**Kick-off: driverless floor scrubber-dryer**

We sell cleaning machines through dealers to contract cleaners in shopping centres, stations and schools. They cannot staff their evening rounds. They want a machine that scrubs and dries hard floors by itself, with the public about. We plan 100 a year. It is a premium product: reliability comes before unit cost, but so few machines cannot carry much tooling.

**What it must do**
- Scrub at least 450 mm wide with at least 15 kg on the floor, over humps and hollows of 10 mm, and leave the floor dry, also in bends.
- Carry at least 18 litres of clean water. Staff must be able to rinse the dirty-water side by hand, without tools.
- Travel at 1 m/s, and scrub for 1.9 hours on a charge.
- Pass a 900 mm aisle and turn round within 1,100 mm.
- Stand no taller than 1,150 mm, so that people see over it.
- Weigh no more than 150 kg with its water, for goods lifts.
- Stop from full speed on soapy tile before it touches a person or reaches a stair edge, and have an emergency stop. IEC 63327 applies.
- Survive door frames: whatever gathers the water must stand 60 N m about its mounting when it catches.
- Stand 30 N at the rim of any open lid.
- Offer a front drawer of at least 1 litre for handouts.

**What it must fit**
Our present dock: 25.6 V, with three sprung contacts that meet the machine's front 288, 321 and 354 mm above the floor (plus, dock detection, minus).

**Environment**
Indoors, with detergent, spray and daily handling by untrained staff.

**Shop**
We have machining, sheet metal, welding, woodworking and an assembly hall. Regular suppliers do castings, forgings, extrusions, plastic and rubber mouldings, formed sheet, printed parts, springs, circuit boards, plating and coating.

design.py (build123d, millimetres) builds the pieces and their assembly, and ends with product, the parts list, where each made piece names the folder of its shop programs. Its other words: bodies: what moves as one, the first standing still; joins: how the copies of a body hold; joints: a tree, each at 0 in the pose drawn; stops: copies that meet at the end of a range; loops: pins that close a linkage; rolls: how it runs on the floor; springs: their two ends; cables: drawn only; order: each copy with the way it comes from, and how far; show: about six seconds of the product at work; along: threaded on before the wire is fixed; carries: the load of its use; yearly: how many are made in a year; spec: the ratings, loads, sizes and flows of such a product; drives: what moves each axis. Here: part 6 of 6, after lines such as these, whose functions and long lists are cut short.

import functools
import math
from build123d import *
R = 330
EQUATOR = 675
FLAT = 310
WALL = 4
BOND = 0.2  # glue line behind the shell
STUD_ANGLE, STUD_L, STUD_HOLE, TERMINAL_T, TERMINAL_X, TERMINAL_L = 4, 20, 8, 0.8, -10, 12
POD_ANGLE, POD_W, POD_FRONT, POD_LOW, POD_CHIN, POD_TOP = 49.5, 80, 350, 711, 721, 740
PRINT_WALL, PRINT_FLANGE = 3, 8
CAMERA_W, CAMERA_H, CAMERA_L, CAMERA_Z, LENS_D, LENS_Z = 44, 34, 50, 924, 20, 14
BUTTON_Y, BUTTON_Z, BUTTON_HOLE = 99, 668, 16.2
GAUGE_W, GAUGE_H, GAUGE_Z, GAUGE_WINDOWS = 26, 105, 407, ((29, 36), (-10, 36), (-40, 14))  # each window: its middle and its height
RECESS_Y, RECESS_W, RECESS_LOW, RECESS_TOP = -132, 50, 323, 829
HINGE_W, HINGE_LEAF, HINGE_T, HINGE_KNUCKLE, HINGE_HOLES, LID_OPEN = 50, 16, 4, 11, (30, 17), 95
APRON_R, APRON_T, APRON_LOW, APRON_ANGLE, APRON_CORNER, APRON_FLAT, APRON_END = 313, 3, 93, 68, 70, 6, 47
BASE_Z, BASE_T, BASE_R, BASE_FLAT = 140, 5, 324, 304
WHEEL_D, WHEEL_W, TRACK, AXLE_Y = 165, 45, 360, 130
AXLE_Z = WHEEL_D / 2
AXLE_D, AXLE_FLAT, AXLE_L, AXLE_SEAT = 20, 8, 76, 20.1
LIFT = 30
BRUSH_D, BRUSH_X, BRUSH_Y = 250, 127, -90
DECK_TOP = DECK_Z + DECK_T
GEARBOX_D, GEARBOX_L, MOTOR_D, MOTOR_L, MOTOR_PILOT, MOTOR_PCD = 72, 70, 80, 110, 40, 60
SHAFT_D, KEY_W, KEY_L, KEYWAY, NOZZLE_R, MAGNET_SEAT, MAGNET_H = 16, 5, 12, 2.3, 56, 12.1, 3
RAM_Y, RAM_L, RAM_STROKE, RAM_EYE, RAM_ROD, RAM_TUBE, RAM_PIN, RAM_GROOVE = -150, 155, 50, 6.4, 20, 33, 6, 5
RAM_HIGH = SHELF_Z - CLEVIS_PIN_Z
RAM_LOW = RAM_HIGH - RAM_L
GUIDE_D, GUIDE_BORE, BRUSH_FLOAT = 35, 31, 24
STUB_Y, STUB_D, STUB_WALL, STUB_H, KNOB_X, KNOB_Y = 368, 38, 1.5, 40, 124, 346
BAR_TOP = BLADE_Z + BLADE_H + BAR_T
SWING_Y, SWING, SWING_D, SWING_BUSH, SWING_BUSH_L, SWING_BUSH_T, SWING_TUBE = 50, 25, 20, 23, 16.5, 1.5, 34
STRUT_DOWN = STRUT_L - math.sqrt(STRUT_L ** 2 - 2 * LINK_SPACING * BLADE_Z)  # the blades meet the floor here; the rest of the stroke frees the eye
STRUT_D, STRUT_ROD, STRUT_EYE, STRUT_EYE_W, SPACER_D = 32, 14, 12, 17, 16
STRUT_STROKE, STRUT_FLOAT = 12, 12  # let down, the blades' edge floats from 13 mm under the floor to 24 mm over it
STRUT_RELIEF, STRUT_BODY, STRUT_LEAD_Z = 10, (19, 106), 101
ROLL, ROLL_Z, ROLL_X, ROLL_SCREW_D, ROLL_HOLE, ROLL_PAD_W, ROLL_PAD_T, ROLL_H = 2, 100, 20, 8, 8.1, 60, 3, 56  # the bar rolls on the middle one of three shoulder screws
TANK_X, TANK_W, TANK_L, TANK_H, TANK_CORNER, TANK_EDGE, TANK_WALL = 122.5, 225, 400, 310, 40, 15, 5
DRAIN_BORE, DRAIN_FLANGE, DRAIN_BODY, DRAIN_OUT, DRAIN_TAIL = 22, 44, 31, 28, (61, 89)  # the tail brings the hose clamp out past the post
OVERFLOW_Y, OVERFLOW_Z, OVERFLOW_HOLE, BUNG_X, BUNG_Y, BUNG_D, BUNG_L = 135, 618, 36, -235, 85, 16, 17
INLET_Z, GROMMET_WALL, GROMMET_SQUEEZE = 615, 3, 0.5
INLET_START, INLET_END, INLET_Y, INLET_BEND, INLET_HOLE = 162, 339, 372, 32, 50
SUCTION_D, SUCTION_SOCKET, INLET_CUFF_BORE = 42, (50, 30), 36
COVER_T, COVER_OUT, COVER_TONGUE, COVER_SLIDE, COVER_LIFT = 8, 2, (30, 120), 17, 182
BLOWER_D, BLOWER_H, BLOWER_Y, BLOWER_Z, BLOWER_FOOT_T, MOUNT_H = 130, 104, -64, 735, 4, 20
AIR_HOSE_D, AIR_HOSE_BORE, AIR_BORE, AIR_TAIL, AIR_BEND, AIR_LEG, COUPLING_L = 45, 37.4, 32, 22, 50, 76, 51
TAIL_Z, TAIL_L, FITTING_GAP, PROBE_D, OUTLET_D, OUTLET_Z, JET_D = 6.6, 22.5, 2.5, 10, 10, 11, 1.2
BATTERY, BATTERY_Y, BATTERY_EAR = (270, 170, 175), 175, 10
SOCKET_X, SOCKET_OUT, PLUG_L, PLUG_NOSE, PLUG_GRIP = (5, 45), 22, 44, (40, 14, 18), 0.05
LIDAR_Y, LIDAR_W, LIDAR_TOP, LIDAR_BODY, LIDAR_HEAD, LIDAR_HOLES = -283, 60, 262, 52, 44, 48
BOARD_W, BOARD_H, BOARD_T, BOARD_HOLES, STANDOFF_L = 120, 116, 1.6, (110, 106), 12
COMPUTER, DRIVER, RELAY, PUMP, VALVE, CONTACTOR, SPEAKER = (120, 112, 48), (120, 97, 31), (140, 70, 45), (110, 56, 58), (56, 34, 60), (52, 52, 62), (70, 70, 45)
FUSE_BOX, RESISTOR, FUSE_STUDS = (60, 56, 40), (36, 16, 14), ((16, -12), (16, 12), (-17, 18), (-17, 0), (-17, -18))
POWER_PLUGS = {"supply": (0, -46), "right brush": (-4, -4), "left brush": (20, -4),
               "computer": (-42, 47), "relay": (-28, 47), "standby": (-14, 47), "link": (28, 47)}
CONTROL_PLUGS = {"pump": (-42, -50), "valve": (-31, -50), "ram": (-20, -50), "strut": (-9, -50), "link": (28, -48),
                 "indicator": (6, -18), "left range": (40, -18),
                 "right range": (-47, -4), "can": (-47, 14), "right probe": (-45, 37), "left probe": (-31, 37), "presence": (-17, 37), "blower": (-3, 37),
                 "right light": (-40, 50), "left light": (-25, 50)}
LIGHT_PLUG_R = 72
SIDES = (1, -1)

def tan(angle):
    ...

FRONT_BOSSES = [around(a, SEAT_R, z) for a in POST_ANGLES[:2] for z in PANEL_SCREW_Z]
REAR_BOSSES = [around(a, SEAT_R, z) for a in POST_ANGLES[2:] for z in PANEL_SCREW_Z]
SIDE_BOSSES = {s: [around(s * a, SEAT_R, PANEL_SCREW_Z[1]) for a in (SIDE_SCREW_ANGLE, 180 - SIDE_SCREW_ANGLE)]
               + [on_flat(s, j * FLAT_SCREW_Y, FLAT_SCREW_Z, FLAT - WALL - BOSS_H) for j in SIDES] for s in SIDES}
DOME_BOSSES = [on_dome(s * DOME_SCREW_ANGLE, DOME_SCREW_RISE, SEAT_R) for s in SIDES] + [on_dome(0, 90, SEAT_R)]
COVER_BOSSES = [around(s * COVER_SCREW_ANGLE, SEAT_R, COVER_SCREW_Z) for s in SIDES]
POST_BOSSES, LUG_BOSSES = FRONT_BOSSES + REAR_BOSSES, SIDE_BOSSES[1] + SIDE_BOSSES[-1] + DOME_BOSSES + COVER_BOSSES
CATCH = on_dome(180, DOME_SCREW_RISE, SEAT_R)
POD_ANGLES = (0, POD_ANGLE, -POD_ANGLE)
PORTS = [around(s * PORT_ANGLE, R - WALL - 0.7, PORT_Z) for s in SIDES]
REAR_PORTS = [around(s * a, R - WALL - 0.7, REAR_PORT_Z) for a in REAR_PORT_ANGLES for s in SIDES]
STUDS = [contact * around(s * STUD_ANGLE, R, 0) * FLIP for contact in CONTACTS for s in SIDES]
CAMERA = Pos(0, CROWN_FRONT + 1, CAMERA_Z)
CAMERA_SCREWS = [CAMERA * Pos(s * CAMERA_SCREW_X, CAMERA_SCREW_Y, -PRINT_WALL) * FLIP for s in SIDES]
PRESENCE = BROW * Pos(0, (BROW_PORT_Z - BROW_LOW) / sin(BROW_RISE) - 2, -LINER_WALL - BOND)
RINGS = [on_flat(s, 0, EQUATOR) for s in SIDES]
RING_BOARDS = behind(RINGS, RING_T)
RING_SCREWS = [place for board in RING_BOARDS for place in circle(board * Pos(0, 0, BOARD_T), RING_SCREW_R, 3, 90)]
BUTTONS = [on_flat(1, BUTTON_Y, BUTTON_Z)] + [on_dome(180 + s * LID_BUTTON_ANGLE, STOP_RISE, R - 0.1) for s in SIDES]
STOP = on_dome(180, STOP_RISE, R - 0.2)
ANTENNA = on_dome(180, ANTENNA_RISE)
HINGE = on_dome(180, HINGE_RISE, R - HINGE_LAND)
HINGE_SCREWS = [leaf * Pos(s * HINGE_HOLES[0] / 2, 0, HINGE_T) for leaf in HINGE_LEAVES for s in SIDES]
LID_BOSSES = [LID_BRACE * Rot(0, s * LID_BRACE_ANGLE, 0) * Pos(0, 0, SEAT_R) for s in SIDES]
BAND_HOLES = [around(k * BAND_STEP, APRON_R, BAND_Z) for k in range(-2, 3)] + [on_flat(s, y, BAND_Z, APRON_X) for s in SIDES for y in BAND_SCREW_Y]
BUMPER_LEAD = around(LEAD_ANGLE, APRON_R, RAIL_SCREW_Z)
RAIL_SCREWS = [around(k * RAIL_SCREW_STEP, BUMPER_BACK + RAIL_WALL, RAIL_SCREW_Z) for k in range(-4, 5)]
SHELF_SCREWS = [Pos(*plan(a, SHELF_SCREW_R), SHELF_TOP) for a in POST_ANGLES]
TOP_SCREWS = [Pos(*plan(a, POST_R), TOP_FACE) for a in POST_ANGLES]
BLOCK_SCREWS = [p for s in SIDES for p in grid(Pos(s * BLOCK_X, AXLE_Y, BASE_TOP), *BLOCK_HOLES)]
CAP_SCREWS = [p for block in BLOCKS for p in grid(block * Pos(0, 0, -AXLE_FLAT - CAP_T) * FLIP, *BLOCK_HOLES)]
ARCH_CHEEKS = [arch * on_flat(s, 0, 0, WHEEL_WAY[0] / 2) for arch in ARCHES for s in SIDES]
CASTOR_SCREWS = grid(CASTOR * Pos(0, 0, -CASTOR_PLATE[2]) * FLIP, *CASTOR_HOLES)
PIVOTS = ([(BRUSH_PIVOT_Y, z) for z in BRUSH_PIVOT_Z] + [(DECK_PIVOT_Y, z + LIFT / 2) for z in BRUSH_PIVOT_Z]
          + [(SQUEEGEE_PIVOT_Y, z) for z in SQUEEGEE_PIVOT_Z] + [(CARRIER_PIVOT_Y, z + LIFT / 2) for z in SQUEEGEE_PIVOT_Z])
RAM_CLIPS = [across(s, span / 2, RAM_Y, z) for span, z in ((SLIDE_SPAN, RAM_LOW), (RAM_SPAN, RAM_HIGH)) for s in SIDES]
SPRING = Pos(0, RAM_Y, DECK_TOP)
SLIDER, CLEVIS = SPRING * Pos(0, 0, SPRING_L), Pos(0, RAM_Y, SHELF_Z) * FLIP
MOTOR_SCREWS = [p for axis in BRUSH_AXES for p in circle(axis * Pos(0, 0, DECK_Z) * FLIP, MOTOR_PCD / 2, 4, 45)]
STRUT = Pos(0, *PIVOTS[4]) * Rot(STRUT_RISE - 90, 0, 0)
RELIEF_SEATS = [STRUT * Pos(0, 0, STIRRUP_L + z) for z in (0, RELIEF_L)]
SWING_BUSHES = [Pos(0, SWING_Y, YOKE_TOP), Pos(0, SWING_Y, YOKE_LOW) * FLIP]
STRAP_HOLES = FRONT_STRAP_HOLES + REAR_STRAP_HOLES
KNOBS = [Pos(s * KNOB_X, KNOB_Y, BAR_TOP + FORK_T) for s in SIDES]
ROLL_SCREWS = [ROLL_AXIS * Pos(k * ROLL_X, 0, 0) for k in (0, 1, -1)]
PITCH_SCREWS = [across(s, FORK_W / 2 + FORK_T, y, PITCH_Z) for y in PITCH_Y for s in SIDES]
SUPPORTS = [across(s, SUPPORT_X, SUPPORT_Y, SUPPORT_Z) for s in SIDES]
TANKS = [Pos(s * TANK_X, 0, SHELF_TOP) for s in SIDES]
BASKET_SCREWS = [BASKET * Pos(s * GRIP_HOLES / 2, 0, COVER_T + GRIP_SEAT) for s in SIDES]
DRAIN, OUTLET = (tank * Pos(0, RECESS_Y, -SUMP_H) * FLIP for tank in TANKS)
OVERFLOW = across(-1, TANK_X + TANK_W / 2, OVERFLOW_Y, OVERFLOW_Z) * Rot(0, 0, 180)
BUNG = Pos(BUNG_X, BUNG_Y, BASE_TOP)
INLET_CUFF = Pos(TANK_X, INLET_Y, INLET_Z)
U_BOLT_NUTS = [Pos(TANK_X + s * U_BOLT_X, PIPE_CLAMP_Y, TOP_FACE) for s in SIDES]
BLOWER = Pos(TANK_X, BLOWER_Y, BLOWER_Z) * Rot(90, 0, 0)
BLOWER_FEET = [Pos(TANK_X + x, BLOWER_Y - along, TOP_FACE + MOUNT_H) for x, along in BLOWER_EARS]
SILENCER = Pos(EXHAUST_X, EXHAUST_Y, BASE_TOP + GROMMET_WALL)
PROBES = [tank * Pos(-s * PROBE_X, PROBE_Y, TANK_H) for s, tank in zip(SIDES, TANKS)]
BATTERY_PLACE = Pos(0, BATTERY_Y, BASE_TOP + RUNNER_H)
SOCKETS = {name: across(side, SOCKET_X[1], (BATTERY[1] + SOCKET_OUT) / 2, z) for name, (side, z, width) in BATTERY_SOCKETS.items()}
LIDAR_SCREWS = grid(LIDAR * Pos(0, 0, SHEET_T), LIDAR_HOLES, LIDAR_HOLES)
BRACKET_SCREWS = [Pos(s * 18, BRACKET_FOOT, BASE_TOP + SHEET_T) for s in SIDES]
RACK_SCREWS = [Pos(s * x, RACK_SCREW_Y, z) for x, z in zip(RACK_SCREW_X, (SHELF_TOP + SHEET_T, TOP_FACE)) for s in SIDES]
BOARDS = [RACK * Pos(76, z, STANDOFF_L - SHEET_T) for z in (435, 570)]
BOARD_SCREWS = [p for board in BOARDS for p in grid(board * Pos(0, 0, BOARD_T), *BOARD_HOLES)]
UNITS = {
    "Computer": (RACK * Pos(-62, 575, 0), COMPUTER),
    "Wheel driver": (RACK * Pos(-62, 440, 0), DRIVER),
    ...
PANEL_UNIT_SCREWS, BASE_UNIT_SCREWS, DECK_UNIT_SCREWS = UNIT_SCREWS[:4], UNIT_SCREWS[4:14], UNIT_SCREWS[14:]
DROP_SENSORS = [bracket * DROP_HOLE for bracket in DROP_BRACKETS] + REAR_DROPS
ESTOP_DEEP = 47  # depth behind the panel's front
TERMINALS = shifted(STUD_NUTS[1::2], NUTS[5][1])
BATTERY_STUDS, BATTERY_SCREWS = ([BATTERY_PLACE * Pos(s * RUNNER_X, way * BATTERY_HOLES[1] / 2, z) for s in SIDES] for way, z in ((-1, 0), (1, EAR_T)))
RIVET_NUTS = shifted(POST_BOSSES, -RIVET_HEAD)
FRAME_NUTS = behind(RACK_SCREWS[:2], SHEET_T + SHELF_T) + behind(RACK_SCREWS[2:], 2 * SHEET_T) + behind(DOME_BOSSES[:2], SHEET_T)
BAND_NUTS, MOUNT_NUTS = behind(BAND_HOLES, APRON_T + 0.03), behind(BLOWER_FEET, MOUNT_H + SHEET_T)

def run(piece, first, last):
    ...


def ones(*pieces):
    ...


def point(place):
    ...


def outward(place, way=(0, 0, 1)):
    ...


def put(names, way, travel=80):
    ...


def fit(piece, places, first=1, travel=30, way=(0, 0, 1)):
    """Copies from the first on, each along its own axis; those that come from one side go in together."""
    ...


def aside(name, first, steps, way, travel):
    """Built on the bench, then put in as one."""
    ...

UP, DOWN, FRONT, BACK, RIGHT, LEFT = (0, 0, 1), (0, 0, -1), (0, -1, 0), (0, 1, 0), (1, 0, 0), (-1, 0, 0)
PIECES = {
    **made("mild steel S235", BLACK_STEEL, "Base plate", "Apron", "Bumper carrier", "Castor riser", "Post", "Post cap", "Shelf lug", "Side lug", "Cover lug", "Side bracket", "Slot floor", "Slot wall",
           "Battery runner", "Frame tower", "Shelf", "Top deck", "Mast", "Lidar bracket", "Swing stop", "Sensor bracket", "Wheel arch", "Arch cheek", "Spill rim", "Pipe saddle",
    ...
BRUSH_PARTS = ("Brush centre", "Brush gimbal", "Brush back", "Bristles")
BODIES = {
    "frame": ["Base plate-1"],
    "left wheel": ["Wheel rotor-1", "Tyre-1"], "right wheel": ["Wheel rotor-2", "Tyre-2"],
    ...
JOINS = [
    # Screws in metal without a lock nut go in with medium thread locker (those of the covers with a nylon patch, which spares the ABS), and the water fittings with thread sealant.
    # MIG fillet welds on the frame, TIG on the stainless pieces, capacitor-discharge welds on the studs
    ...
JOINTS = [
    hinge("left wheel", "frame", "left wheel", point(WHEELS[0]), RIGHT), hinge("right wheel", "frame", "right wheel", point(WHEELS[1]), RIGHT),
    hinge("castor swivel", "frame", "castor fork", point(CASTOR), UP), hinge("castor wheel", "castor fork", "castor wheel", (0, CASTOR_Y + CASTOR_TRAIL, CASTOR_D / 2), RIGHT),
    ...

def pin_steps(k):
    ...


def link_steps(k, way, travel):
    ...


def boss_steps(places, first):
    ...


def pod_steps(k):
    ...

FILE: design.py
def side_steps(k):
    inward = outward(RINGS[k - 1], DOWN)
    ring = [put(f"Grille-{k}", inward, 20), put(f"Light board-{k}", inward, 20), *fit("Tapping screw", RING_SCREWS[3 * k - 3:3 * k], 3 * k - 2)]
    return [*boss_steps(SIDE_BOSSES[SIDES[k - 1]], 4 * k + 5), *aside(f"light {k}", f"Light ring-{k}", ring, inward, 30), *pod_steps(k + 1),
            *fit("Rear sensor", [REAR_PORTS[k + 1]], k + 2, 20, DOWN)]


def button_steps(k):
    return [put([f"Button body-{k}", f"Push button-{k}"], outward(BUTTONS[k - 1]), 40), put(f"Button nut-{k}", outward(BUTTONS[k - 1], DOWN), 40)]


def cover_screws(first, last):
    return fit("Cover screw", LUG_BOSSES[first - 1:last], first)


ORDER = [
    # The welded frame
    {"put": ["Base plate-1"]}, put("Apron-1", DOWN), put("Bumper carrier-1", FRONT, 250), put("Bumper backing-1", FRONT, 250), put(run("Swing stop", 1, 2), DOWN),
    *aside("riser", "Castor riser-1", [put(run("Castor nut", 1, 4), UP, 50)], DOWN, 80),
    *[step for k in (1, 2) for step in aside(f"arch {k}", f"Wheel arch-{k}", fit("Arch cheek", ARCH_CHEEKS[2 * k - 2:2 * k], 2 * k - 1), UP, 40)],
    put(run("Battery runner", 1, 2) + run("Side bracket", 1, 2) + run("Cover lug", 1, 2) + ["Frame tower-1"], UP), put(run("Post", 1, 4), UP), put(run("Tip leg", 1, 4), DOWN), put(run("Slot floor", 1, 2), UP, 500),
    *aside("slot wall", "Slot wall-1", [put(run("Sensor bracket", 1, 4), UP, 40)], UP, 500),
    put(run("Post cap", 1, 4), UP), put(run("Shelf lug", 1, 4), UP, 340), put(run("Side lug", 1, 4), UP, 180),
    *fit("Band nut", BAND_NUTS, travel=10), *fit("Rivet nut", RIVET_NUTS), put(run("Cable bushing", 1, 3), UP, 20),
    put(ones("Silencer grommet", "Drain tail"), UP, 30), put("Drain cap-1", DOWN, 20), put(run("Tip foot", 1, 4), DOWN, 40), *fit("Battery stud", BATTERY_STUDS),
    # Running gear
    *[step for k in (1, 2) for step in aside(f"block {k}", f"Wheel block-{k}", [put(run("Block dowel", 2 * k - 1, 2 * k), UP, 20)], DOWN, 80)], *fit("Block screw", BLOCK_SCREWS),
    *[put([f"{piece}-{k}" for piece in ("Wheel stator", "Wheel rotor", "Tyre")], DOWN, 120) for k in (1, 2)], put(run("Wheel cap", 1, 2), DOWN), *fit("Wheel cap screw", CAP_SCREWS),
    put(ones("Castor plate", "Castor fork", "Castor wheel"), DOWN), *fit("Castor screw", CASTOR_SCREWS),
    *fit("Drop sensor", DROP_SENSORS),
    # Squeegee swing and lift
    put("Swing post-1", DOWN), put("Post screw-1", UP, 30), put(run("Swing buffer", 1, 2), DOWN, 60),
    *aside("squeegee lift", "Squeegee fork-1", [
        put("Swing tube-1", FRONT, 30), *fit("Swing bush", SWING_BUSHES),
        *link_steps(3, DOWN, 40),
        *aside("strut", ones("Strut housing", "Strut rod", "Strut eye"), [put(name, outward(STRUT, DOWN), 110) for name in ones("Relief collar", "Relief spring", "Strut stirrup")], UP, 100), *pin_steps(5),
        put(run("Strut spacer", 1, 2), UP), *link_steps(4, UP, 40), *pin_steps(6),
        *aside("carrier", "Squeegee fork-2", [put("Roll pad-1", BACK, 30), put("Roll bracket-1", BACK, 30), *fit("Roll screw", ROLL_SCREWS), put("Squeegee carrier-1", BACK, 60),
                                              *fit("Bracket screw", PITCH_SCREWS, 7)], BACK, 60), *pin_steps(7), *pin_steps(8)], DOWN, 120),
    put("Swing washer-1", DOWN, 20), put("Swing screw-1", DOWN, 30),
    # Brush deck and lift
    *aside("deck", "Brush plate-1", [put("Spring guide-1", UP), put("Deck tower-1", UP), put(ones("Water elbow", "Water tee"), UP, 20)], DOWN, 260),
    *link_steps(1, UP, 130), *pin_steps(1), *pin_steps(3), *link_steps(2, UP, 60), *pin_steps(2), *pin_steps(4),
    put("Brush spring-1", UP, 200), put("Ram slider-1", UP, 200), put(ones("Ram housing", "Ram rod"), UP, 200), put("Slide pin-1", RIGHT, 45), *fit("Ram clip", RAM_CLIPS[:2], 1, 12, LEFT),
    *[put([f"Brush motor-{k}", f"Brush shaft-{k}"], UP, 100) for k in (1, 2)], *fit("Motor screw", MOTOR_SCREWS), put(run("Hub key", 1, 2), RIGHT, 10),
    *[step for k in (1, 2) for step in aside(f"hub {k}", f"Brush hub-{k}", [put(run("Magnet", 3 * k - 2, 3 * k), DOWN, 10)], DOWN, 40)],
    put(run("Hub washer", 1, 2), DOWN, 20), put(run("Hub screw", 1, 2), DOWN, 30),
    # Lower electrics and water
    put(ones("Water pump", "Fuse box", "Precharge resistor", "Lidar bracket", "Silencer") + run("Contactor", 1, 2), UP, 550), *fit("Unit screw", BASE_UNIT_SCREWS, 5), put("Silencer grommet-2", UP, 20),
    *fit("Frame screw", BRACKET_SCREWS, 9), put("Lidar-1", FRONT), *fit("Unit screw", LIDAR_SCREWS, 21),
    *aside("shelf", "Shelf-1", [put(run("Tank wedge", 1, 2), UP), *fit("Frame nut", FRAME_NUTS[:2]), put("Ram clevis-1", DOWN), put("Clevis screw-1", DOWN, 50), put("Clevis nut-1", UP, 20)], UP, 400),
    *fit("Bracket screw", SHELF_SCREWS), put("Ram pin-1", RIGHT, 40), *fit("Ram clip", RAM_CLIPS[2:], 3, 12, LEFT),
    *aside("panel", "Electronics panel-1", [put(run("Standoff", 1, 8) + run("Unit nut", 1, 4), BACK, 20), *fit("Frame nut", FRAME_NUTS[2:4], 3)], UP, 330), *fit("Frame screw", RACK_SCREWS[:2], 5),
    put(ones("Computer", "Wheel driver", "Power board", "Control board"), FRONT), *fit("Unit screw", PANEL_UNIT_SCREWS), *fit("Board screw", BOARD_SCREWS),
    # Tanks and blower
    *aside("recovery tank", "Recovery tank-1", [put("Drain elbow-1", DOWN, 20), put("Inlet grommet-1", BACK, 20), put("Probe grommet-1", UP, 20), put("Level probe-1", UP, 300)], UP, 400),
    *aside("clean tank", "Clean tank-1", [put("Outlet elbow-1", DOWN, 20), put("Drain elbow-2", LEFT, 20), put(["Filler neck-1", "Probe grommet-2"], UP, 20), put("Level probe-2", UP, 300)], UP, 400),
    *aside("drain hose", "Drain hose-1", [put("Drain hose clamp-1", LEFT, 30)], RIGHT, 100),  # clamped while the frame is open; the side panel is threaded over it later
    *aside("top deck", "Top deck-1", [
        put(ones("Mast", "Spill rim", "Hatch rim", "Cover pillar"), UP), put(["Post cap-5", "Hinge arm-1"] + run("Cover hook", 1, 2), UP), put("Hinge pad-1", UP), put("Lid stop-1", RIGHT),
        put("Pipe saddle-1", DOWN), put(run("Unit nut", 5, 10) + run("Mount nut", 1, 3), DOWN, 10),
        *fit("Frame nut", FRAME_NUTS[4:], 5), put(run("Tank pad", 1, 2) + ones("Neck seal", "Hatch seal"), DOWN), put("U-bolt-1", DOWN), *fit("U-bolt nut", U_BOLT_NUTS)], UP, 120),
    *fit("Frame screw", TOP_SCREWS), *fit("Frame screw", RACK_SCREWS[2:], 7), *fit("Blower mount", BLOWER_FEET), put("Inlet pipe-1", BACK, 190),
    *aside("blower", "Blower-1", [
        *aside("coupling", "Blower coupling-1", [put("Air hose clamp-1", FRONT, 30)], BACK, 30),
        *aside("first elbow", "Exhaust elbow-1", [put("Air hose clamp-2", LEFT, 30), put("Air hose clamp-3", BACK, 30), put("Exhaust joiner-1", BACK, 30)], RIGHT, 30),
        *aside("second elbow", "Exhaust elbow-2", [put("Air hose clamp-4", FRONT, 30), put("Air hose clamp-5", DOWN, 30), put("Exhaust pipe-1", DOWN, 30)], BACK, 30)], UP, 480),
    *fit("Blower screw", BLOWER_FEET), put(ones("Safety relay", "Speaker", "Water valve"), UP), *fit("Unit screw", DECK_UNIT_SCREWS, 15),
    put("Battery-1", BACK, 260), *fit("Bracket screw", BATTERY_SCREWS, 5), put("Service plug-1", RIGHT, 25),

    # Skirt and covers
    put("Lead grommet-1", outward(BUMPER_LEAD, DOWN), 20), put("Skirt-1", FRONT, 380), put("Skirt band-1", FRONT, 380), *fit("Band screw", BAND_HOLES),
    *aside("dome", "Dome-1", [
        *boss_steps(DOME_BOSSES, 17), *pod_steps(1), put("Antenna-1", outward(ANTENNA), 20),
        put("Crown strip-1", DOWN), *aside("top camera", "Camera housing-1", [put(ones("Top camera", "Top camera lens"), BACK)], UP, 80), *fit("Tapping screw", CAMERA_SCREWS, 7),
        *aside("niche", "Drawer niche-1", [*fit("Presence sensor", [PRESENCE], 1, 20, DOWN), put("Drawer sleeve-1", BACK, 20), put("Sleeve end-1", BACK, 20), put("Magnet-8", BACK, 10)], BACK, 30)], UP, 340),
    *cover_screws(9, 11), put("Filler cap-1", UP, 30),
    {"group": "hatch cover", "steps": [
        {"put": ["Hatch cover-1"]}, put("Cover gasket-1", DOWN, 20), put(ones("Cage grommet", "Cover handle"), UP, 20), put("Float cage-1", UP, 200),
        *aside("basket", "Basket wall-1", [put("Basket top-1", UP, 20), put("Basket end-1", DOWN, 20)], DOWN, 30), *fit("Basket screw", BASKET_SCREWS, travel=60)]},
    {"put": ["@hatch cover"], "path": [[0, COVER_SLIDE, 0], [0, 0, COVER_LIFT], [0, R, 0]]}, put("Star knob-3", UP, 20),
    *aside("lid", "Service lid-1", [
        *boss_steps([CATCH, *LID_BOSSES], 22), put("Lid magnet-1", outward(CATCH, DOWN), 20), *button_steps(2), *button_steps(3),
        put(ones("Stop body", "Stop head"), outward(STOP), 30), put("Stop nut-1", outward(STOP, DOWN), 30), put("Stop contacts-1", outward(STOP, DOWN), 30),
        *aside("lid frame", "Hinge pad-2", [put(run("Lid rib", 1, 2), DOWN), put("Lid brace-1", BACK)], outward(STOP, DOWN), 60), *fit("Cover screw", LID_BOSSES, 14),
        put(ones("Hinge base", "Hinge leaf"), outward(HINGE), 30), *fit("Hinge screw", HINGE_SCREWS[2:], 3)], outward(HINGE, FRONT), 90),
    *fit("Hinge screw", HINGE_SCREWS[:2]),
    *aside("hose side", "Hose side panel-1", [*side_steps(1), put(ones("Hose recess", "Level indicator"), LEFT, 60), put("Hose saddle-1", RIGHT), *button_steps(1)], RIGHT, 200),
    *aside("plain side", "Plain side panel-1", side_steps(2), LEFT, 150), *cover_screws(1, 8),
    *aside("base cover", "Base cover-1", boss_steps(COVER_BOSSES, 20), FRONT, 100), *cover_screws(12, 13),
    put("Bumper rail-1", FRONT, 260), *fit("Rail screw", RAIL_SCREWS), put("Bumper-1", FRONT, 260),
    *aside("front", "Front panel-1", [
        *boss_steps(FRONT_BOSSES, 1), *fit("Range sensor", PORTS, 1, 20, DOWN),
        *[step for k in (1, 2, 3) for step in aside(f"contact {k}", f"Contact strip-{k}", fit("Contact stud", STUDS[2 * k - 2:2 * k], 2 * k - 1), FRONT, 30)],
        *fit("Contact washer", STUDS), *fit("Contact nut", STUDS), *fit("Ring terminal", TERMINALS), *fit("Contact lock nut", STUDS)], FRONT, 100),
    *aside("rear", "Rear panel-1", [*boss_steps(REAR_BOSSES, 5), *fit("Rear sensor", REAR_PORTS[:2], 1, 20, DOWN)], BACK, 100), *fit("Panel screw", POST_BOSSES),
    # What the operator handles
    put("Inlet cuff-1", BACK, 30),
    *aside("drawer", "Drawer tray-1", [put("Drawer front-1", FRONT), put("Drawer back-1", BACK), put("Drawer handle-1", FRONT), put("Magnet-7", BACK, 10)], FRONT, 260),
    *[put([f"{piece}-{k}" for piece in BRUSH_PARTS], DOWN, 60) for k in (1, 2)],
    *aside("squeegee", "Squeegee top-1", [
        put(ones("Front wall", "Rear wall") + run("Knob nut", 1, 2), DOWN), put(["Suction stub-1"] + run("Support lug", 1, 2), UP), put(ones("Front blade", "Rear blade"), DOWN), put(ones("Front strap", "Rear strap"), DOWN),
        *fit("Strap screw", STRAP_HOLES), put(run("Guard roller", 1, 2), UP, 30), put(run("Roller screw", 1, 2), UP, 40), put(run("Roller nut", 1, 2), DOWN, 60),
        *[put([f"Support wheel-{k}", f"Support sleeve-{k}"], outward(place), 30) for k, place in enumerate(SUPPORTS, 1)],
        *fit("Support screw", SUPPORTS, travel=40), *fit("Support nut", SUPPORTS, travel=15, way=DOWN)], DOWN, 90),
    *fit("Star knob", KNOBS, travel=20),
]


def cable(d, finish, *way):
    """A cable through corner points, each rounded to 3.3 diameters. A name among them is the body that carries what follows."""
    body, points = "frame", []
    for item in way:
        if isinstance(item, str):
            body = item
        else:
            points.append((body, Vector(item)))
    ways = [(b - a).normalized() for (_, a), (_, b) in zip(points, points[1:])]
    through = [(*points[0], ways[0])]
    for (body, at), before, after in zip(points[1:], ways, ways[1:]):
        back = 3.3 * d * tan(before.get_angle(after) / 2)
        through += [(body, at - before * back, before), (body, at + after * back, after)]
    through.append((*points[-1], ways[-1]))
    return {"d": d, "finish": finish, "through": [[body, [round(v, 2) for v in at], [round(v, 4) for v in way]] for body, at, way in through]}


def at(place, x=0, y=0, z=0):
    return (place * Pos(x, y, z)).position


def leaving(start, lane):
    """Out of a socket on the electronics panel, forward to a lane that runs up or down in front of it."""
    return [start, (start.X, lane, start.Z)]


def power(plug, lane=-272):
    return leaving(at(BOARDS[0], *POWER_PLUGS[plug], BOARD_T), lane)


def control(plug, lane=-292):
    return leaving(at(BOARDS[1], *CONTROL_PLUGS[plug], BOARD_T), lane)


def socket(unit, x, y):
    place, size = UNITS[unit]
    return at(place, x, y, size[2] - 2)


def onward(way, z, *more):
    """Along the lane to a height, then on through more corners."""
    return [*way, (way[-1][0], way[-1][1], z), *more]


def between(first, second):
    return [*first, *second[::-1]]


def relay(x, y, z, aside=0):
    """Down from a height into a socket of the safety relay."""
    end = socket("Safety relay", x + aside, y)
    return [(end.X, end.Y, z), end]


def riser(x, lane, low, high):
    """Up a lane in front of the electronics panel, from under the shelf to over the top deck."""
    return [(x, lane, low), (x, lane, high)]


def rising(start, z):
    return [start, (start.X, start.Y, z)]


def computer(x, y, lane=-284):
    return leaving(socket("Computer", x, y), lane)


def battery(name, up=0, plug=0):
    """From a socket on the battery's rear face, round its corner and forward along its flank."""
    start = at(BATTERY_PLACE * SOCKETS[name], z=plug) + (0, 0, up)
    x = math.copysign(BATTERY[0] / 2 + 13, start.X)
    return [start, (x, start.Y, start.Z), (x, 60, start.Z)]


def pod_lead(k):
    turn = Rot(0, 0, POD_ANGLES[k])
    return [at(turn, 0, -285, POD_CHIN), at(turn, 0, -333.2, POD_CHIN)]


def brush_lead(s):
    x, top = s * BRUSH_X, DECK_TOP + GEARBOX_L + MOTOR_L + 8
    return [(s * 66, -205, 306), "brush deck", (s * 66, BRUSH_Y, top + 24), (x, BRUSH_Y, top + 24), (x, BRUSH_Y, top)]


def wheel_lead(s):
    return [(s * 66, -190, 224), (s * 66, -20, 224), (s * 104, 36, 224), (s * 104, 36, 116), (s * 80, 66, AXLE_Z), (s * 80, AXLE_Y, AXLE_Z), (s * (TRACK / 2 - AXLE_L + 8), AXLE_Y, AXLE_Z)]


def drop_lead(k, x, z, *way):
    """From a drop sensor's tail, up a lane and into one of the safety relay's two plugs for them."""
    top = 728 + 4 * k
    return cable(3, SIGNAL, at(DROP_SENSORS[k], z=-16), at(DROP_SENSORS[k], z=-36), *way, *riser(x, -304, z, top), *relay(-54 + 18 * (k // 4), -22, top, 2.5 * (k % 4) - 4))


def lid_lead(d, start, x, plug):
    """From a switch on the lid, in a hanging loop beside the hinge's ribs and arms, and down past the mast."""
    return cable(d, SIGNAL, "lid", at(start), at(start, z=-28), (x, 100, 952), "frame", (x, 84, 860), (x, 44, 860), (x, 44, 930), (x, 8, 930), (x, 8, 762), *relay(plug, 22, 762))


def charge_lead(k, d, x, z):
    start = at(TERMINALS[k], TERMINAL_X, 0, TERMINAL_L)
    drop = [(start.X, -292, start.Z), (x, -262, z)]
    return cable(d, ("red plastic", "yellow plastic", "black plastic")[k], start, *drop, (x, 10, z), *battery("charge", 10 * (k - 1))[::-1])


def rear_lead(k):
    """From a rear sensor, forward under the shelf, up beside the clean tank and into one of the safety relay's two plugs for them."""
    s, low, lane, top = SIDES[k % 2], 226 + 5 * k, 42 + 4 * k, 780 + 4 * k
    x, y = ((142, 276), (200, 200))[k // 2]
    crossing = [(x, 85, low), (-100, 85, low)] if s > 0 else [(-x, lane, low)]
    return cable(3, SIGNAL, at(REAR_PORTS[k], z=-10), at(REAR_PORTS[k], z=-28), (s * x, y, low), *crossing, (-260, lane, low), (-260, lane, top),
                 *relay(-36 + 18 * (k // 2), 22, top, 5 * (k % 2) - 2.5))


# Rails. The power button switches the battery (25.6 V) on and off. Its load socket (100 A fuse) feeds the drive rail, and its auxiliary socket (7.5 A fuse) the standby rail.
#   All its sockets lie just behind the rear panel, and the load socket's plug is the service disconnect; unplugged, and with two screws out, the pack slides out to the rear.
#   Drive rail, 25.6 V, 49 A rated and 97 A peak, in 16 mm2: battery > first contactor > second contactor > fuse box. The first closes 0.5 s ahead, and charges the drivers through 10 ohm across the second.
#     60 A fuse, 2 x 10 mm2 > wheel driver > both hub motors, 10 A each and 27.5 A peak; each motor's one cable also carries its encoder (5 V) and its brake (24 V, 0.5 A).
#     20 A fuse, 2 x 2.5 mm2 > blower, 12 A; its own driver takes its speed signal from the control board.
#     30 A fuse, 2 x 4 mm2 > XT60 of the power board, 17 A rated and 30 A peak:
#       15 A fuse and a MOSFET each > both brush motors, 6.5 A each and 13 A peak. An amplifier at each shunt sends 0.15 V/A down the link cable; the controller stops a brush over 13 A at once, and over 8 A after 3 s.
#       5 A fuse > link cable > control board: a bridge each for ram and strut (1.5 A), a MOSFET each for pump (0.6 A) and valve (0.2 A), on a 5 V gate driver.
#   Standby rail, 25.6 V, 3.6 A: 5 A fuse > safety relay with the six drop and four rear sensors, and the control board's logic and light outputs. The battery keeps a reserve for it when the load socket has cut off.
#   12 V, 3.9 A from a 5 A converter on the power board > computer > lidar (Ethernet and supply in one cable), three depth cameras and the top camera (USB), loudspeaker, antenna.
#   5 V, 0.2 A from a converter on the control board > range and presence sensors, level probes, level indicator; 3.3 V for its controller.
#   CAN joins computer, wheel driver, control board, safety relay and battery. The three contacts run to the battery's switched charge port: plus, dock detection and minus, 30 A.
#   On the two boards, plugs are alike only where their pins are. Power board: XT60 supply, XT30 brushes, VH 2 standby inlet, VH 8 link, Micro-Fit 1 x 2 safety relay, Micro-Fit 2 x 2 computer.
#     Control board: VH 8 link, XH 2 pump, valve and lights, XA 2 ram and strut, XH 3 sensors and indicator, XH 4 CAN, PH 2 blower speed.
#   Nothing has a fan of its own; the blower cools its own motor.
# Stops. The stop button drops both contactors (coils 0.3 A) and the wheel driver's torque, and the water valve shuts; the reset button restarts, if both mirror contacts have closed.
#   The field shrinks further only at 0.03 m/s, to dock or to close in on a wall or on glass, which the range sensors see; the safety relay watches that speed.
#   The bumper then switches after 2 mm and stops the machine in 3.6 more: within its 20 mm of free rubber, and before the front pod, 7 mm behind it, touches.
#   The bumper leaves the rail on: the computer is told, and may only back off, at 0.15 m/s, until the edge is free.
#   It reverses, backs off or leaves its dock only while all four rear sensors see 250 mm of free floor beyond the squeegee; their lobes overlap each other and the lidar's, and the hose's echo is blanked.
#   With the drive rail off, the release button lifts both brakes from the standby rail while it is held, so the machine can be pushed; brushes and squeegee float.
POWER, SIGNAL, WATER = "black rubber", "grey plastic", "clear"
CONTACTORS = [UNITS[f"{k} contactor"][0] for k in ("First", "Second")]
STUD_TOPS = [at(place, s * 13, 0, CONTACTOR[2] + 12) for place in CONTACTORS for s in SIDES]
FUSE_PLUS, FUSE_MINUS, BOARD_FUSE, BLOWER_FUSE, WHEEL_FUSE = (socket("Fuse box", *stud) for stud in FUSE_STUDS)
RESISTOR_ENDS = [socket("Precharge resistor", s * 10, 0) for s in SIDES]
BLOWER_END = BLOWER * Pos(0, 0, BLOWER_H)
PUMP_TAILS = [at(UNITS["Water pump"][0], 35, s * 14, PUMP[2]) for s in SIDES]
VALVE_TAILS = [at(UNITS["Water valve"][0], x, 0, VALVE[2] - 14) for x in (15, -18)]
TAIL_HEIGHT, TAIL_Y = DECK_TOP + FITTING_GAP + TAIL_Z, BRUSH_Y + NOZZLE_R
CABLES = [
    # Suction hose, 38 bore
    cable(SUCTION_D, POWER, at(INLET_CUFF, -INLET_BEND - 3), (-172, INLET_Y, INLET_Z), (-172, INLET_Y, 390), "squeegee", (0, STUB_Y, 205), (0, STUB_Y, BAR_TOP + 15)),
    # The clean tank's overflow hose, 27 bore, which also vents it, and its drain tube, 10 bore
    cable(34, WATER, at(OVERFLOW, DRAIN_TAIL[0], 0, DRAIN_OUT), at(OVERFLOW, OVERFLOW_Z - BASE_Z + 10, 0, DRAIN_OUT)),
    cable(14, WATER, at(OUTLET, 0, -8, OUTLET_Z), at(OUTLET, 0, -110, OUTLET_Z), *rising(at(BUNG, z=6), at(OUTLET, z=OUTLET_Z).Z)[::-1]),
    # Water tube, 6 bore
    cable(9, WATER, at(OUTLET, -8, 0, OUTLET_Z), at(OUTLET, -124, 0, OUTLET_Z), (-274, -50, 324), (-274, 62, 420), (-274, 62, 766), *rising(VALVE_TAILS[0], 766)[::-1]),
    cable(9, WATER, *rising(VALVE_TAILS[1], 766), (-276, 102, 766), (-276, 102, 320), *rising(PUMP_TAILS[0], 262)[::-1]),
    cable(9, WATER, PUMP_TAILS[1], PUMP_TAILS[1] + (0, 0, 90), "brush deck", (-172, 10, 293), (-172, 10, 135), (-186, TAIL_Y, TAIL_HEIGHT), (-BRUSH_X - 6, TAIL_Y, TAIL_HEIGHT)),
    cable(9, WATER, "brush deck", (6 - BRUSH_X, TAIL_Y, TAIL_HEIGHT), (BRUSH_X - 6, TAIL_Y, TAIL_HEIGHT)),
    # Supply and charge
    cable(9, "red plastic", *battery("load", -10, PLUG_L)[:2], *rising(STUD_TOPS[0], 255)[::-1]),
    cable(9, "red plastic", *between(rising(STUD_TOPS[1], 250), rising(STUD_TOPS[2], 250))),
    cable(9, "red plastic", *between(rising(STUD_TOPS[3], 250), rising(FUSE_PLUS, 250))),
    cable(9, "black plastic", *battery("load", 10, PLUG_L), *rising(FUSE_MINUS, 285)[::-1]),
    cable(3, "red plastic", *rising(RESISTOR_ENDS[0], 213), STUD_TOPS[3] - (0, 6, 6)),
    cable(3, "red plastic", *rising(RESISTOR_ENDS[1], 200), (186, -40, 213), (186, STUD_TOPS[2].Y, 213), STUD_TOPS[2] - (6, 0, 6)),
    cable(8, POWER, *onward(power("supply", -276), 262, (122, -200, 262), (180, -136, 258), *rising(BOARD_FUSE, 258)[::-1])),
    cable(5, POWER, *onward(power("standby", -262), 318, (60, -180, 312), (60, -20, 312), *battery("auxiliary")[::-1])),
    cable(3, SIGNAL, at(BUTTONS[0], z=-33), (258, BUTTON_Y, BUTTON_Z), (258, BUTTON_Y, 320), *battery("auxiliary", 8)[::-1]),
    charge_lead(0, 6, -50, 284), charge_lead(1, 4, -40, 314), charge_lead(2, 6, -48, 326),
    # Drives
    cable(10, POWER, *leaving(socket("Wheel driver", 27, -38), -286), (100, -286, 372), (100, -262, 280), (140, -200, 278), (206, -140, 272), *rising(WHEEL_FUSE, 272)[::-1]),
    cable(7, POWER, *onward(leaving(socket("Wheel driver", 9, -38), -272), 300, (50, -254, 300), (50, -236, 226), *wheel_lead(1))),
    cable(7, POWER, *onward(leaving(socket("Wheel driver", -9, -38), -268), 300, (-50, -254, 280), (-50, -236, 226), *wheel_lead(-1))),
    cable(7, POWER, *onward(power("left brush", -296), 306, *brush_lead(1))),
    cable(7, POWER, *onward(power("right brush", -300), 306, (-66, -268, 306), *brush_lead(-1))),
    cable(8, POWER, *rising(BLOWER_FUSE, 270), (186, -140, 270), (128, -204, 272), *riser(60, -306, 272, 752), at(BLOWER_END, -12, 17, 50), at(BLOWER_END, -12, 17)),
    cable(5, POWER, *onward(control("ram"), 333, (0, RAM_Y - 80, 333), "ram", (0, RAM_Y - 44, 333), (0, RAM_Y - 44, RAM_HIGH - 6))),
    cable(5, POWER, *onward(control("strut", -292), 280, (76, -200, 246), (76, 0, 246), (92, 46, 246), (92, 46, 112), "yoke", (50, 100, 60), "strut", at(STRUT, 50, 0, STRUT_LEAD_Z), at(STRUT, STRUT_D / 2, 0, STRUT_LEAD_Z))),
    cable(4, POWER, *onward(control("pump"), 322, (-172, -172, 310), (-245, -70, 280), at(UNITS["Water pump"][0], -30, 0, PUMP[2] - 9))),
    cable(4, POWER, *onward(control("valve", -274), 722, (-18, -130, 722), (-150, -20, 722), (-248, 10, 700), at(UNITS["Water valve"][0], -12, -32, 33), at(UNITS["Water valve"][0], -12, -14, 33))),
    # Standby rail and stop circuit
    cable(5, POWER, *between(power("computer", -284), computer(45, -45))),
    cable(6, SIGNAL, *between(power("link", -262), control("link", -262))),
    cable(5, POWER, *onward(power("relay", -294), 732, *relay(54, -22, 732))),
    cable(5, POWER, at(CONTACTORS[0], 0, 25, 40), (100, 0, 185), (56, -40, 240), (56, -200, 240), (36, -240, 290), *riser(-2, -296, 290, 738), *relay(36, -22, 738)),
    cable(5, POWER, at(CONTACTORS[1], -25, 0, 40), (205, -32, 185), (96, -32, 200), (56, -60, 252), (56, -190, 252), (36, -230, 298), *riser(-9, -300, 298, 744), *relay(18, -22, 744)),
    cable(5, SIGNAL, *onward(leaving(socket("Wheel driver", 9, 38), -308), 750, *relay(0, -22, 750))),
    cable(4, SIGNAL, *computer(-45, 45, -280), *riser(-83, -272, 632, 724), *relay(-18, -22, 724)),
    cable(4, SIGNAL, (-LIDAR_W / 2 - 10, LIDAR_Y, LIDAR_TOP - 24), *riser(-78, LIDAR_Y - 16, LIDAR_TOP - 24, 756), *relay(0, 22, 756)),
    lid_lead(5, STOP * Pos(5, 14, -ESTOP_DEEP), -44, 54), lid_lead(4, BUTTONS[1] * Pos(0, 0, -33), -64, 18), lid_lead(4, BUTTONS[2] * Pos(0, 0, -33), 40, 36),
    cable(4, SIGNAL, at(BUMPER_LEAD, z=R + 1 - APRON_R), at(BUMPER_LEAD, z=-70), (-184, 16, BUMPER_LEAD.position.Z), (-184, 16, 240), (-252, 34, 290), (-252, 34, 754), *relay(-54, 22, 754)),
    drop_lead(0, -74, 318, (50, -250, 318)), drop_lead(1, -70, 326, (140, -196, 300), (50, -250, 326)), drop_lead(2, -66, 290), drop_lead(3, -62, 298, (-140, -196, 298)),
    *[rear_lead(k) for k in range(len(REAR_PORTS))],
    *[drop_lead(k, x, 336, (s * 226, 196, 336), (s * 226, 70, 336), (s * 72, -20, 336), (s * 72, -256, 336)) for k, s, x in zip((4, 5), SIDES, (-54, -58))],
    # Computer
    cable(4, SIGNAL, *between(computer(27, -45), leaving(socket("Wheel driver", 27, 38), -284))),
    cable(4, SIGNAL, *onward(leaving(socket("Wheel driver", -27, -38), -256), 296, (-56, -190, 296), (-56, -30, 298), *battery("auxiliary", -8)[::-1])),
    cable(4, SIGNAL, *between(control("can", -278), computer(45, 45, -278))),
    cable(6, SIGNAL, *onward(computer(-45, -45, LIDAR_Y), LIDAR_TOP - 20, (-LIDAR_W / 2 - 10, LIDAR_Y, LIDAR_TOP - 20))),
    cable(4, SIGNAL, *onward(computer(27, 45, -276), 690, (0, -250, 690), (0, -250, POD_CHIN), pod_lead(0)[1])),
    cable(4, SIGNAL, *onward(computer(9, 45, -290), 696, (142, -200, 696), *pod_lead(1))),
    cable(4, SIGNAL, *onward(computer(-9, 45, -276), 700, (-170, -236, 724), (-190, -170, 724), *pod_lead(2))),
    cable(4, SIGNAL, *onward(computer(9, -45, -298), 770, (-114, -150, 770), (-114, -150, 880), (0, -130, CAMERA_Z + LENS_Z), at(CAMERA, 0, 30 + PRINT_WALL, LENS_Z))),
    cable(3, POWER, *onward(computer(-9, -45, -290), 776, (-30, 30, 776), at(ANTENNA, 14, 0, -40), at(ANTENNA, z=-20), at(ANTENNA, z=-8))),
    cable(4, SIGNAL, *onward(computer(-27, 45, -278), 640, (-78, -262, 680), (-78, -262, 766), *rising(socket("Speaker", -20, 0), 766)[::-1])),
    # Sensors and lights of the control board
    cable(3, SIGNAL, *onward(control("indicator", -298), 334, (120, -200, 334), (170, -160, 334), (170, -90, 334), (270, 0, 334), (270, 0, GAUGE_Z), (FLAT - WALL - BOND - 10, 0, GAUGE_Z))),
    cable(3, SIGNAL, *control("left range", -250), at(PORTS[0], z=-24), at(PORTS[0], z=-10)),
    cable(3, SIGNAL, *control("right range", -270), at(PORTS[1], z=-28), at(PORTS[1], z=-10)),
    *[cable(3, SIGNAL, *onward(control(f"{side} probe", -262), 702, (s * 26, -150, 702), at(probe, z=45), at(probe, z=26))) for side, s, probe in zip(("left", "right"), SIDES, PROBES)],
    cable(3, SIGNAL, *onward(control("presence", -282), 762, (110, -190, 762), (110, -176, 904), at(PRESENCE, 12, 0, -26), at(PRESENCE, 12, 0, -8))),
    cable(3, SIGNAL, *onward(control("blower", -262), 740, at(BLOWER_END, 12, 5, 40), at(BLOWER_END, 12, 5))),
    *[cable(4, SIGNAL, *onward(control(f"{side} light", -254), 772, (s * 200, -190, 772), (s * 200, -60, 772), (s * 250, 0, EQUATOR + LIGHT_PLUG_R), at(board, 0, -LIGHT_PLUG_R, BOARD_T)))
      for side, s, board in zip(("left", "right"), SIDES, RING_BOARDS)],
]

product = {
    "name": "Driverless floor scrubber",
    "yearly": 100,
    "pieces": PIECES,
    "bodies": BODIES,
    "joins": JOINS,
    "joints": JOINTS,
    "loops": [{"between": [a, b], "at": list(at), "axis": list(RIGHT)} for a, b, at in (
        ("upper brush link", "brush deck", (0, *PIVOTS[3])), ("ram rod", "ram slider", (0, RAM_Y, RAM_LOW)),
        ("upper squeegee link", "squeegee head", (0, *PIVOTS[7])), ("strut eye", "squeegee head", (0, *PIVOTS[7])))],
    "springs": [{"copy": "Brush spring-1", "from": ["brush deck", point(SPRING)], "to": ["ram slider", point(SLIDER)]},
                {"copy": "Relief spring-1", "from": ["strut stirrup", point(RELIEF_SEATS[0])], "to": ["strut", point(RELIEF_SEATS[1])]}],
    "stops": [{"joint": "squeegee swing", "at": -s * SWING, "between": ["Lift link-4", f"Swing buffer-{k}"]} for k, s in enumerate(SIDES, 1)]
    + [{"joint": "squeegee roll", "at": s * ROLL, "between": ["Roll bracket-1", "Roll screw-2"]} for s in SIDES]
    + [{"joint": "brush float", "at": end, "between": ["Slide pin-1", "Spring guide-1"]} for end in (0, BRUSH_FLOAT)]
    + [{"joint": "strut relief", "at": end, "between": ["Strut housing-1", "Link pin-5"]} for end in (0, STRUT_RELIEF)]
    + [{"joint": "drawer", "at": 0, "between": ["Drawer front-1", "Drawer niche-1"]}, {"joint": "lid", "at": 0, "between": ["Lid magnet-1", "Top deck-1"]},
       {"joint": "lid", "at": LID_OPEN, "between": ["Lid rib-1", "Lid stop-1"]}],
    "drives": [
        *[{"joint": f"{side} wheel", "by": [f"Wheel stator-{k}", f"Wheel rotor-{k}"], "rated": 8, "peak": 22, "speed": 695, "brake": True} for k, side in enumerate(("left", "right"), 1)],
        *[{"joint": f"{side} brush", "by": [f"Brush motor-{k}", f"Brush shaft-{k}"], "rated": 7, "peak": 14, "speed": 1000} for k, side in enumerate(("left", "right"), 1)],
        # The two actuators have no brake: their self-locking screws hold the load
        {"joint": "brush lift", "by": ["Ram housing-1", "Ram rod-1"], "rated": 500, "peak": 600, "speed": 10, "brake": True},
        {"joint": "squeegee lift", "by": ["Strut housing-1", "Strut rod-1"], "rated": 500, "peak": 600, "speed": 3.2, "brake": True},
    ],
    "rolls": {"along": list(FRONT), "wheels": [["left wheel", "Tyre-1"], ["right wheel", "Tyre-2"], ["castor wheel", "Castor wheel-1"]]},
    "cables": CABLES,
    "order": ORDER,
    "carries": [{"on": ["Clean tank-1"], "newtons": 240}, {"on": ["Recovery tank-1"], "newtons": 240}],  # each tank brim-full
    "show": [
        {"move": {"brush lift": LIFT + BRUSH_FLOAT / 2, "brush float": BRUSH_FLOAT / 2, "squeegee lift": STRUT_STROKE, "squeegee float": round(STRUT_STROKE - STRUT_DOWN, 2), "strut relief": 0}, "seconds": 1.2},
        {"light": True, "move": {"roll": 600, "left brush": 1440, "right brush": -1440, "squeegee swing": 15}, "seconds": 2, "steady": True},
        {"move": {"roll": 1200, "left brush": 2880, "right brush": -2880, "squeegee swing": -15}, "seconds": 2, "steady": True},
        {"move": {"brush lift": 0, "brush float": 0, "squeegee lift": 0, "squeegee float": 0, "squeegee swing": 0}, "seconds": 1.2},
        {"move": {"drawer": 100, "lid": 70}, "seconds": 1},
    ],
    "spec": {
        "grams": 116000,
        "size": [740, 755, 1010], "volts": 25.6, "watts": 780, "run_hours": 1.9,  # while scrubbing: blower 300 W, brushes 300, wheels and brakes 100, electronics and water 80
        "loads": [{"joint": "squeegee swing", "newton_metres": 60}, {"joint": "lid", "newtons": 30}],
        "flows": [{"of": "air", "in": point(INLET_CUFF * Pos(5 - INLET_BEND - SUCTION_SOCKET[1], 0, 0)), "out": point(SILENCER * Pos(0, 0, 5 - AIR_TAIL)), "bore": 30},
                  {"of": "water", "in": point(TANKS[1] * Pos(0, 0, TANK_H / 2)), "out": point(OUTLET * Pos(-TAIL_L, 0, OUTLET_Z)), "bore": 3},
                  {"of": "water", "in": point(TANKS[0] * Pos(0, RECESS_Y, 20)), "out": point(DRAIN * Pos(DRAIN_TAIL[1] - 4, 0, DRAIN_OUT)), "bore": 20}],
    },
}
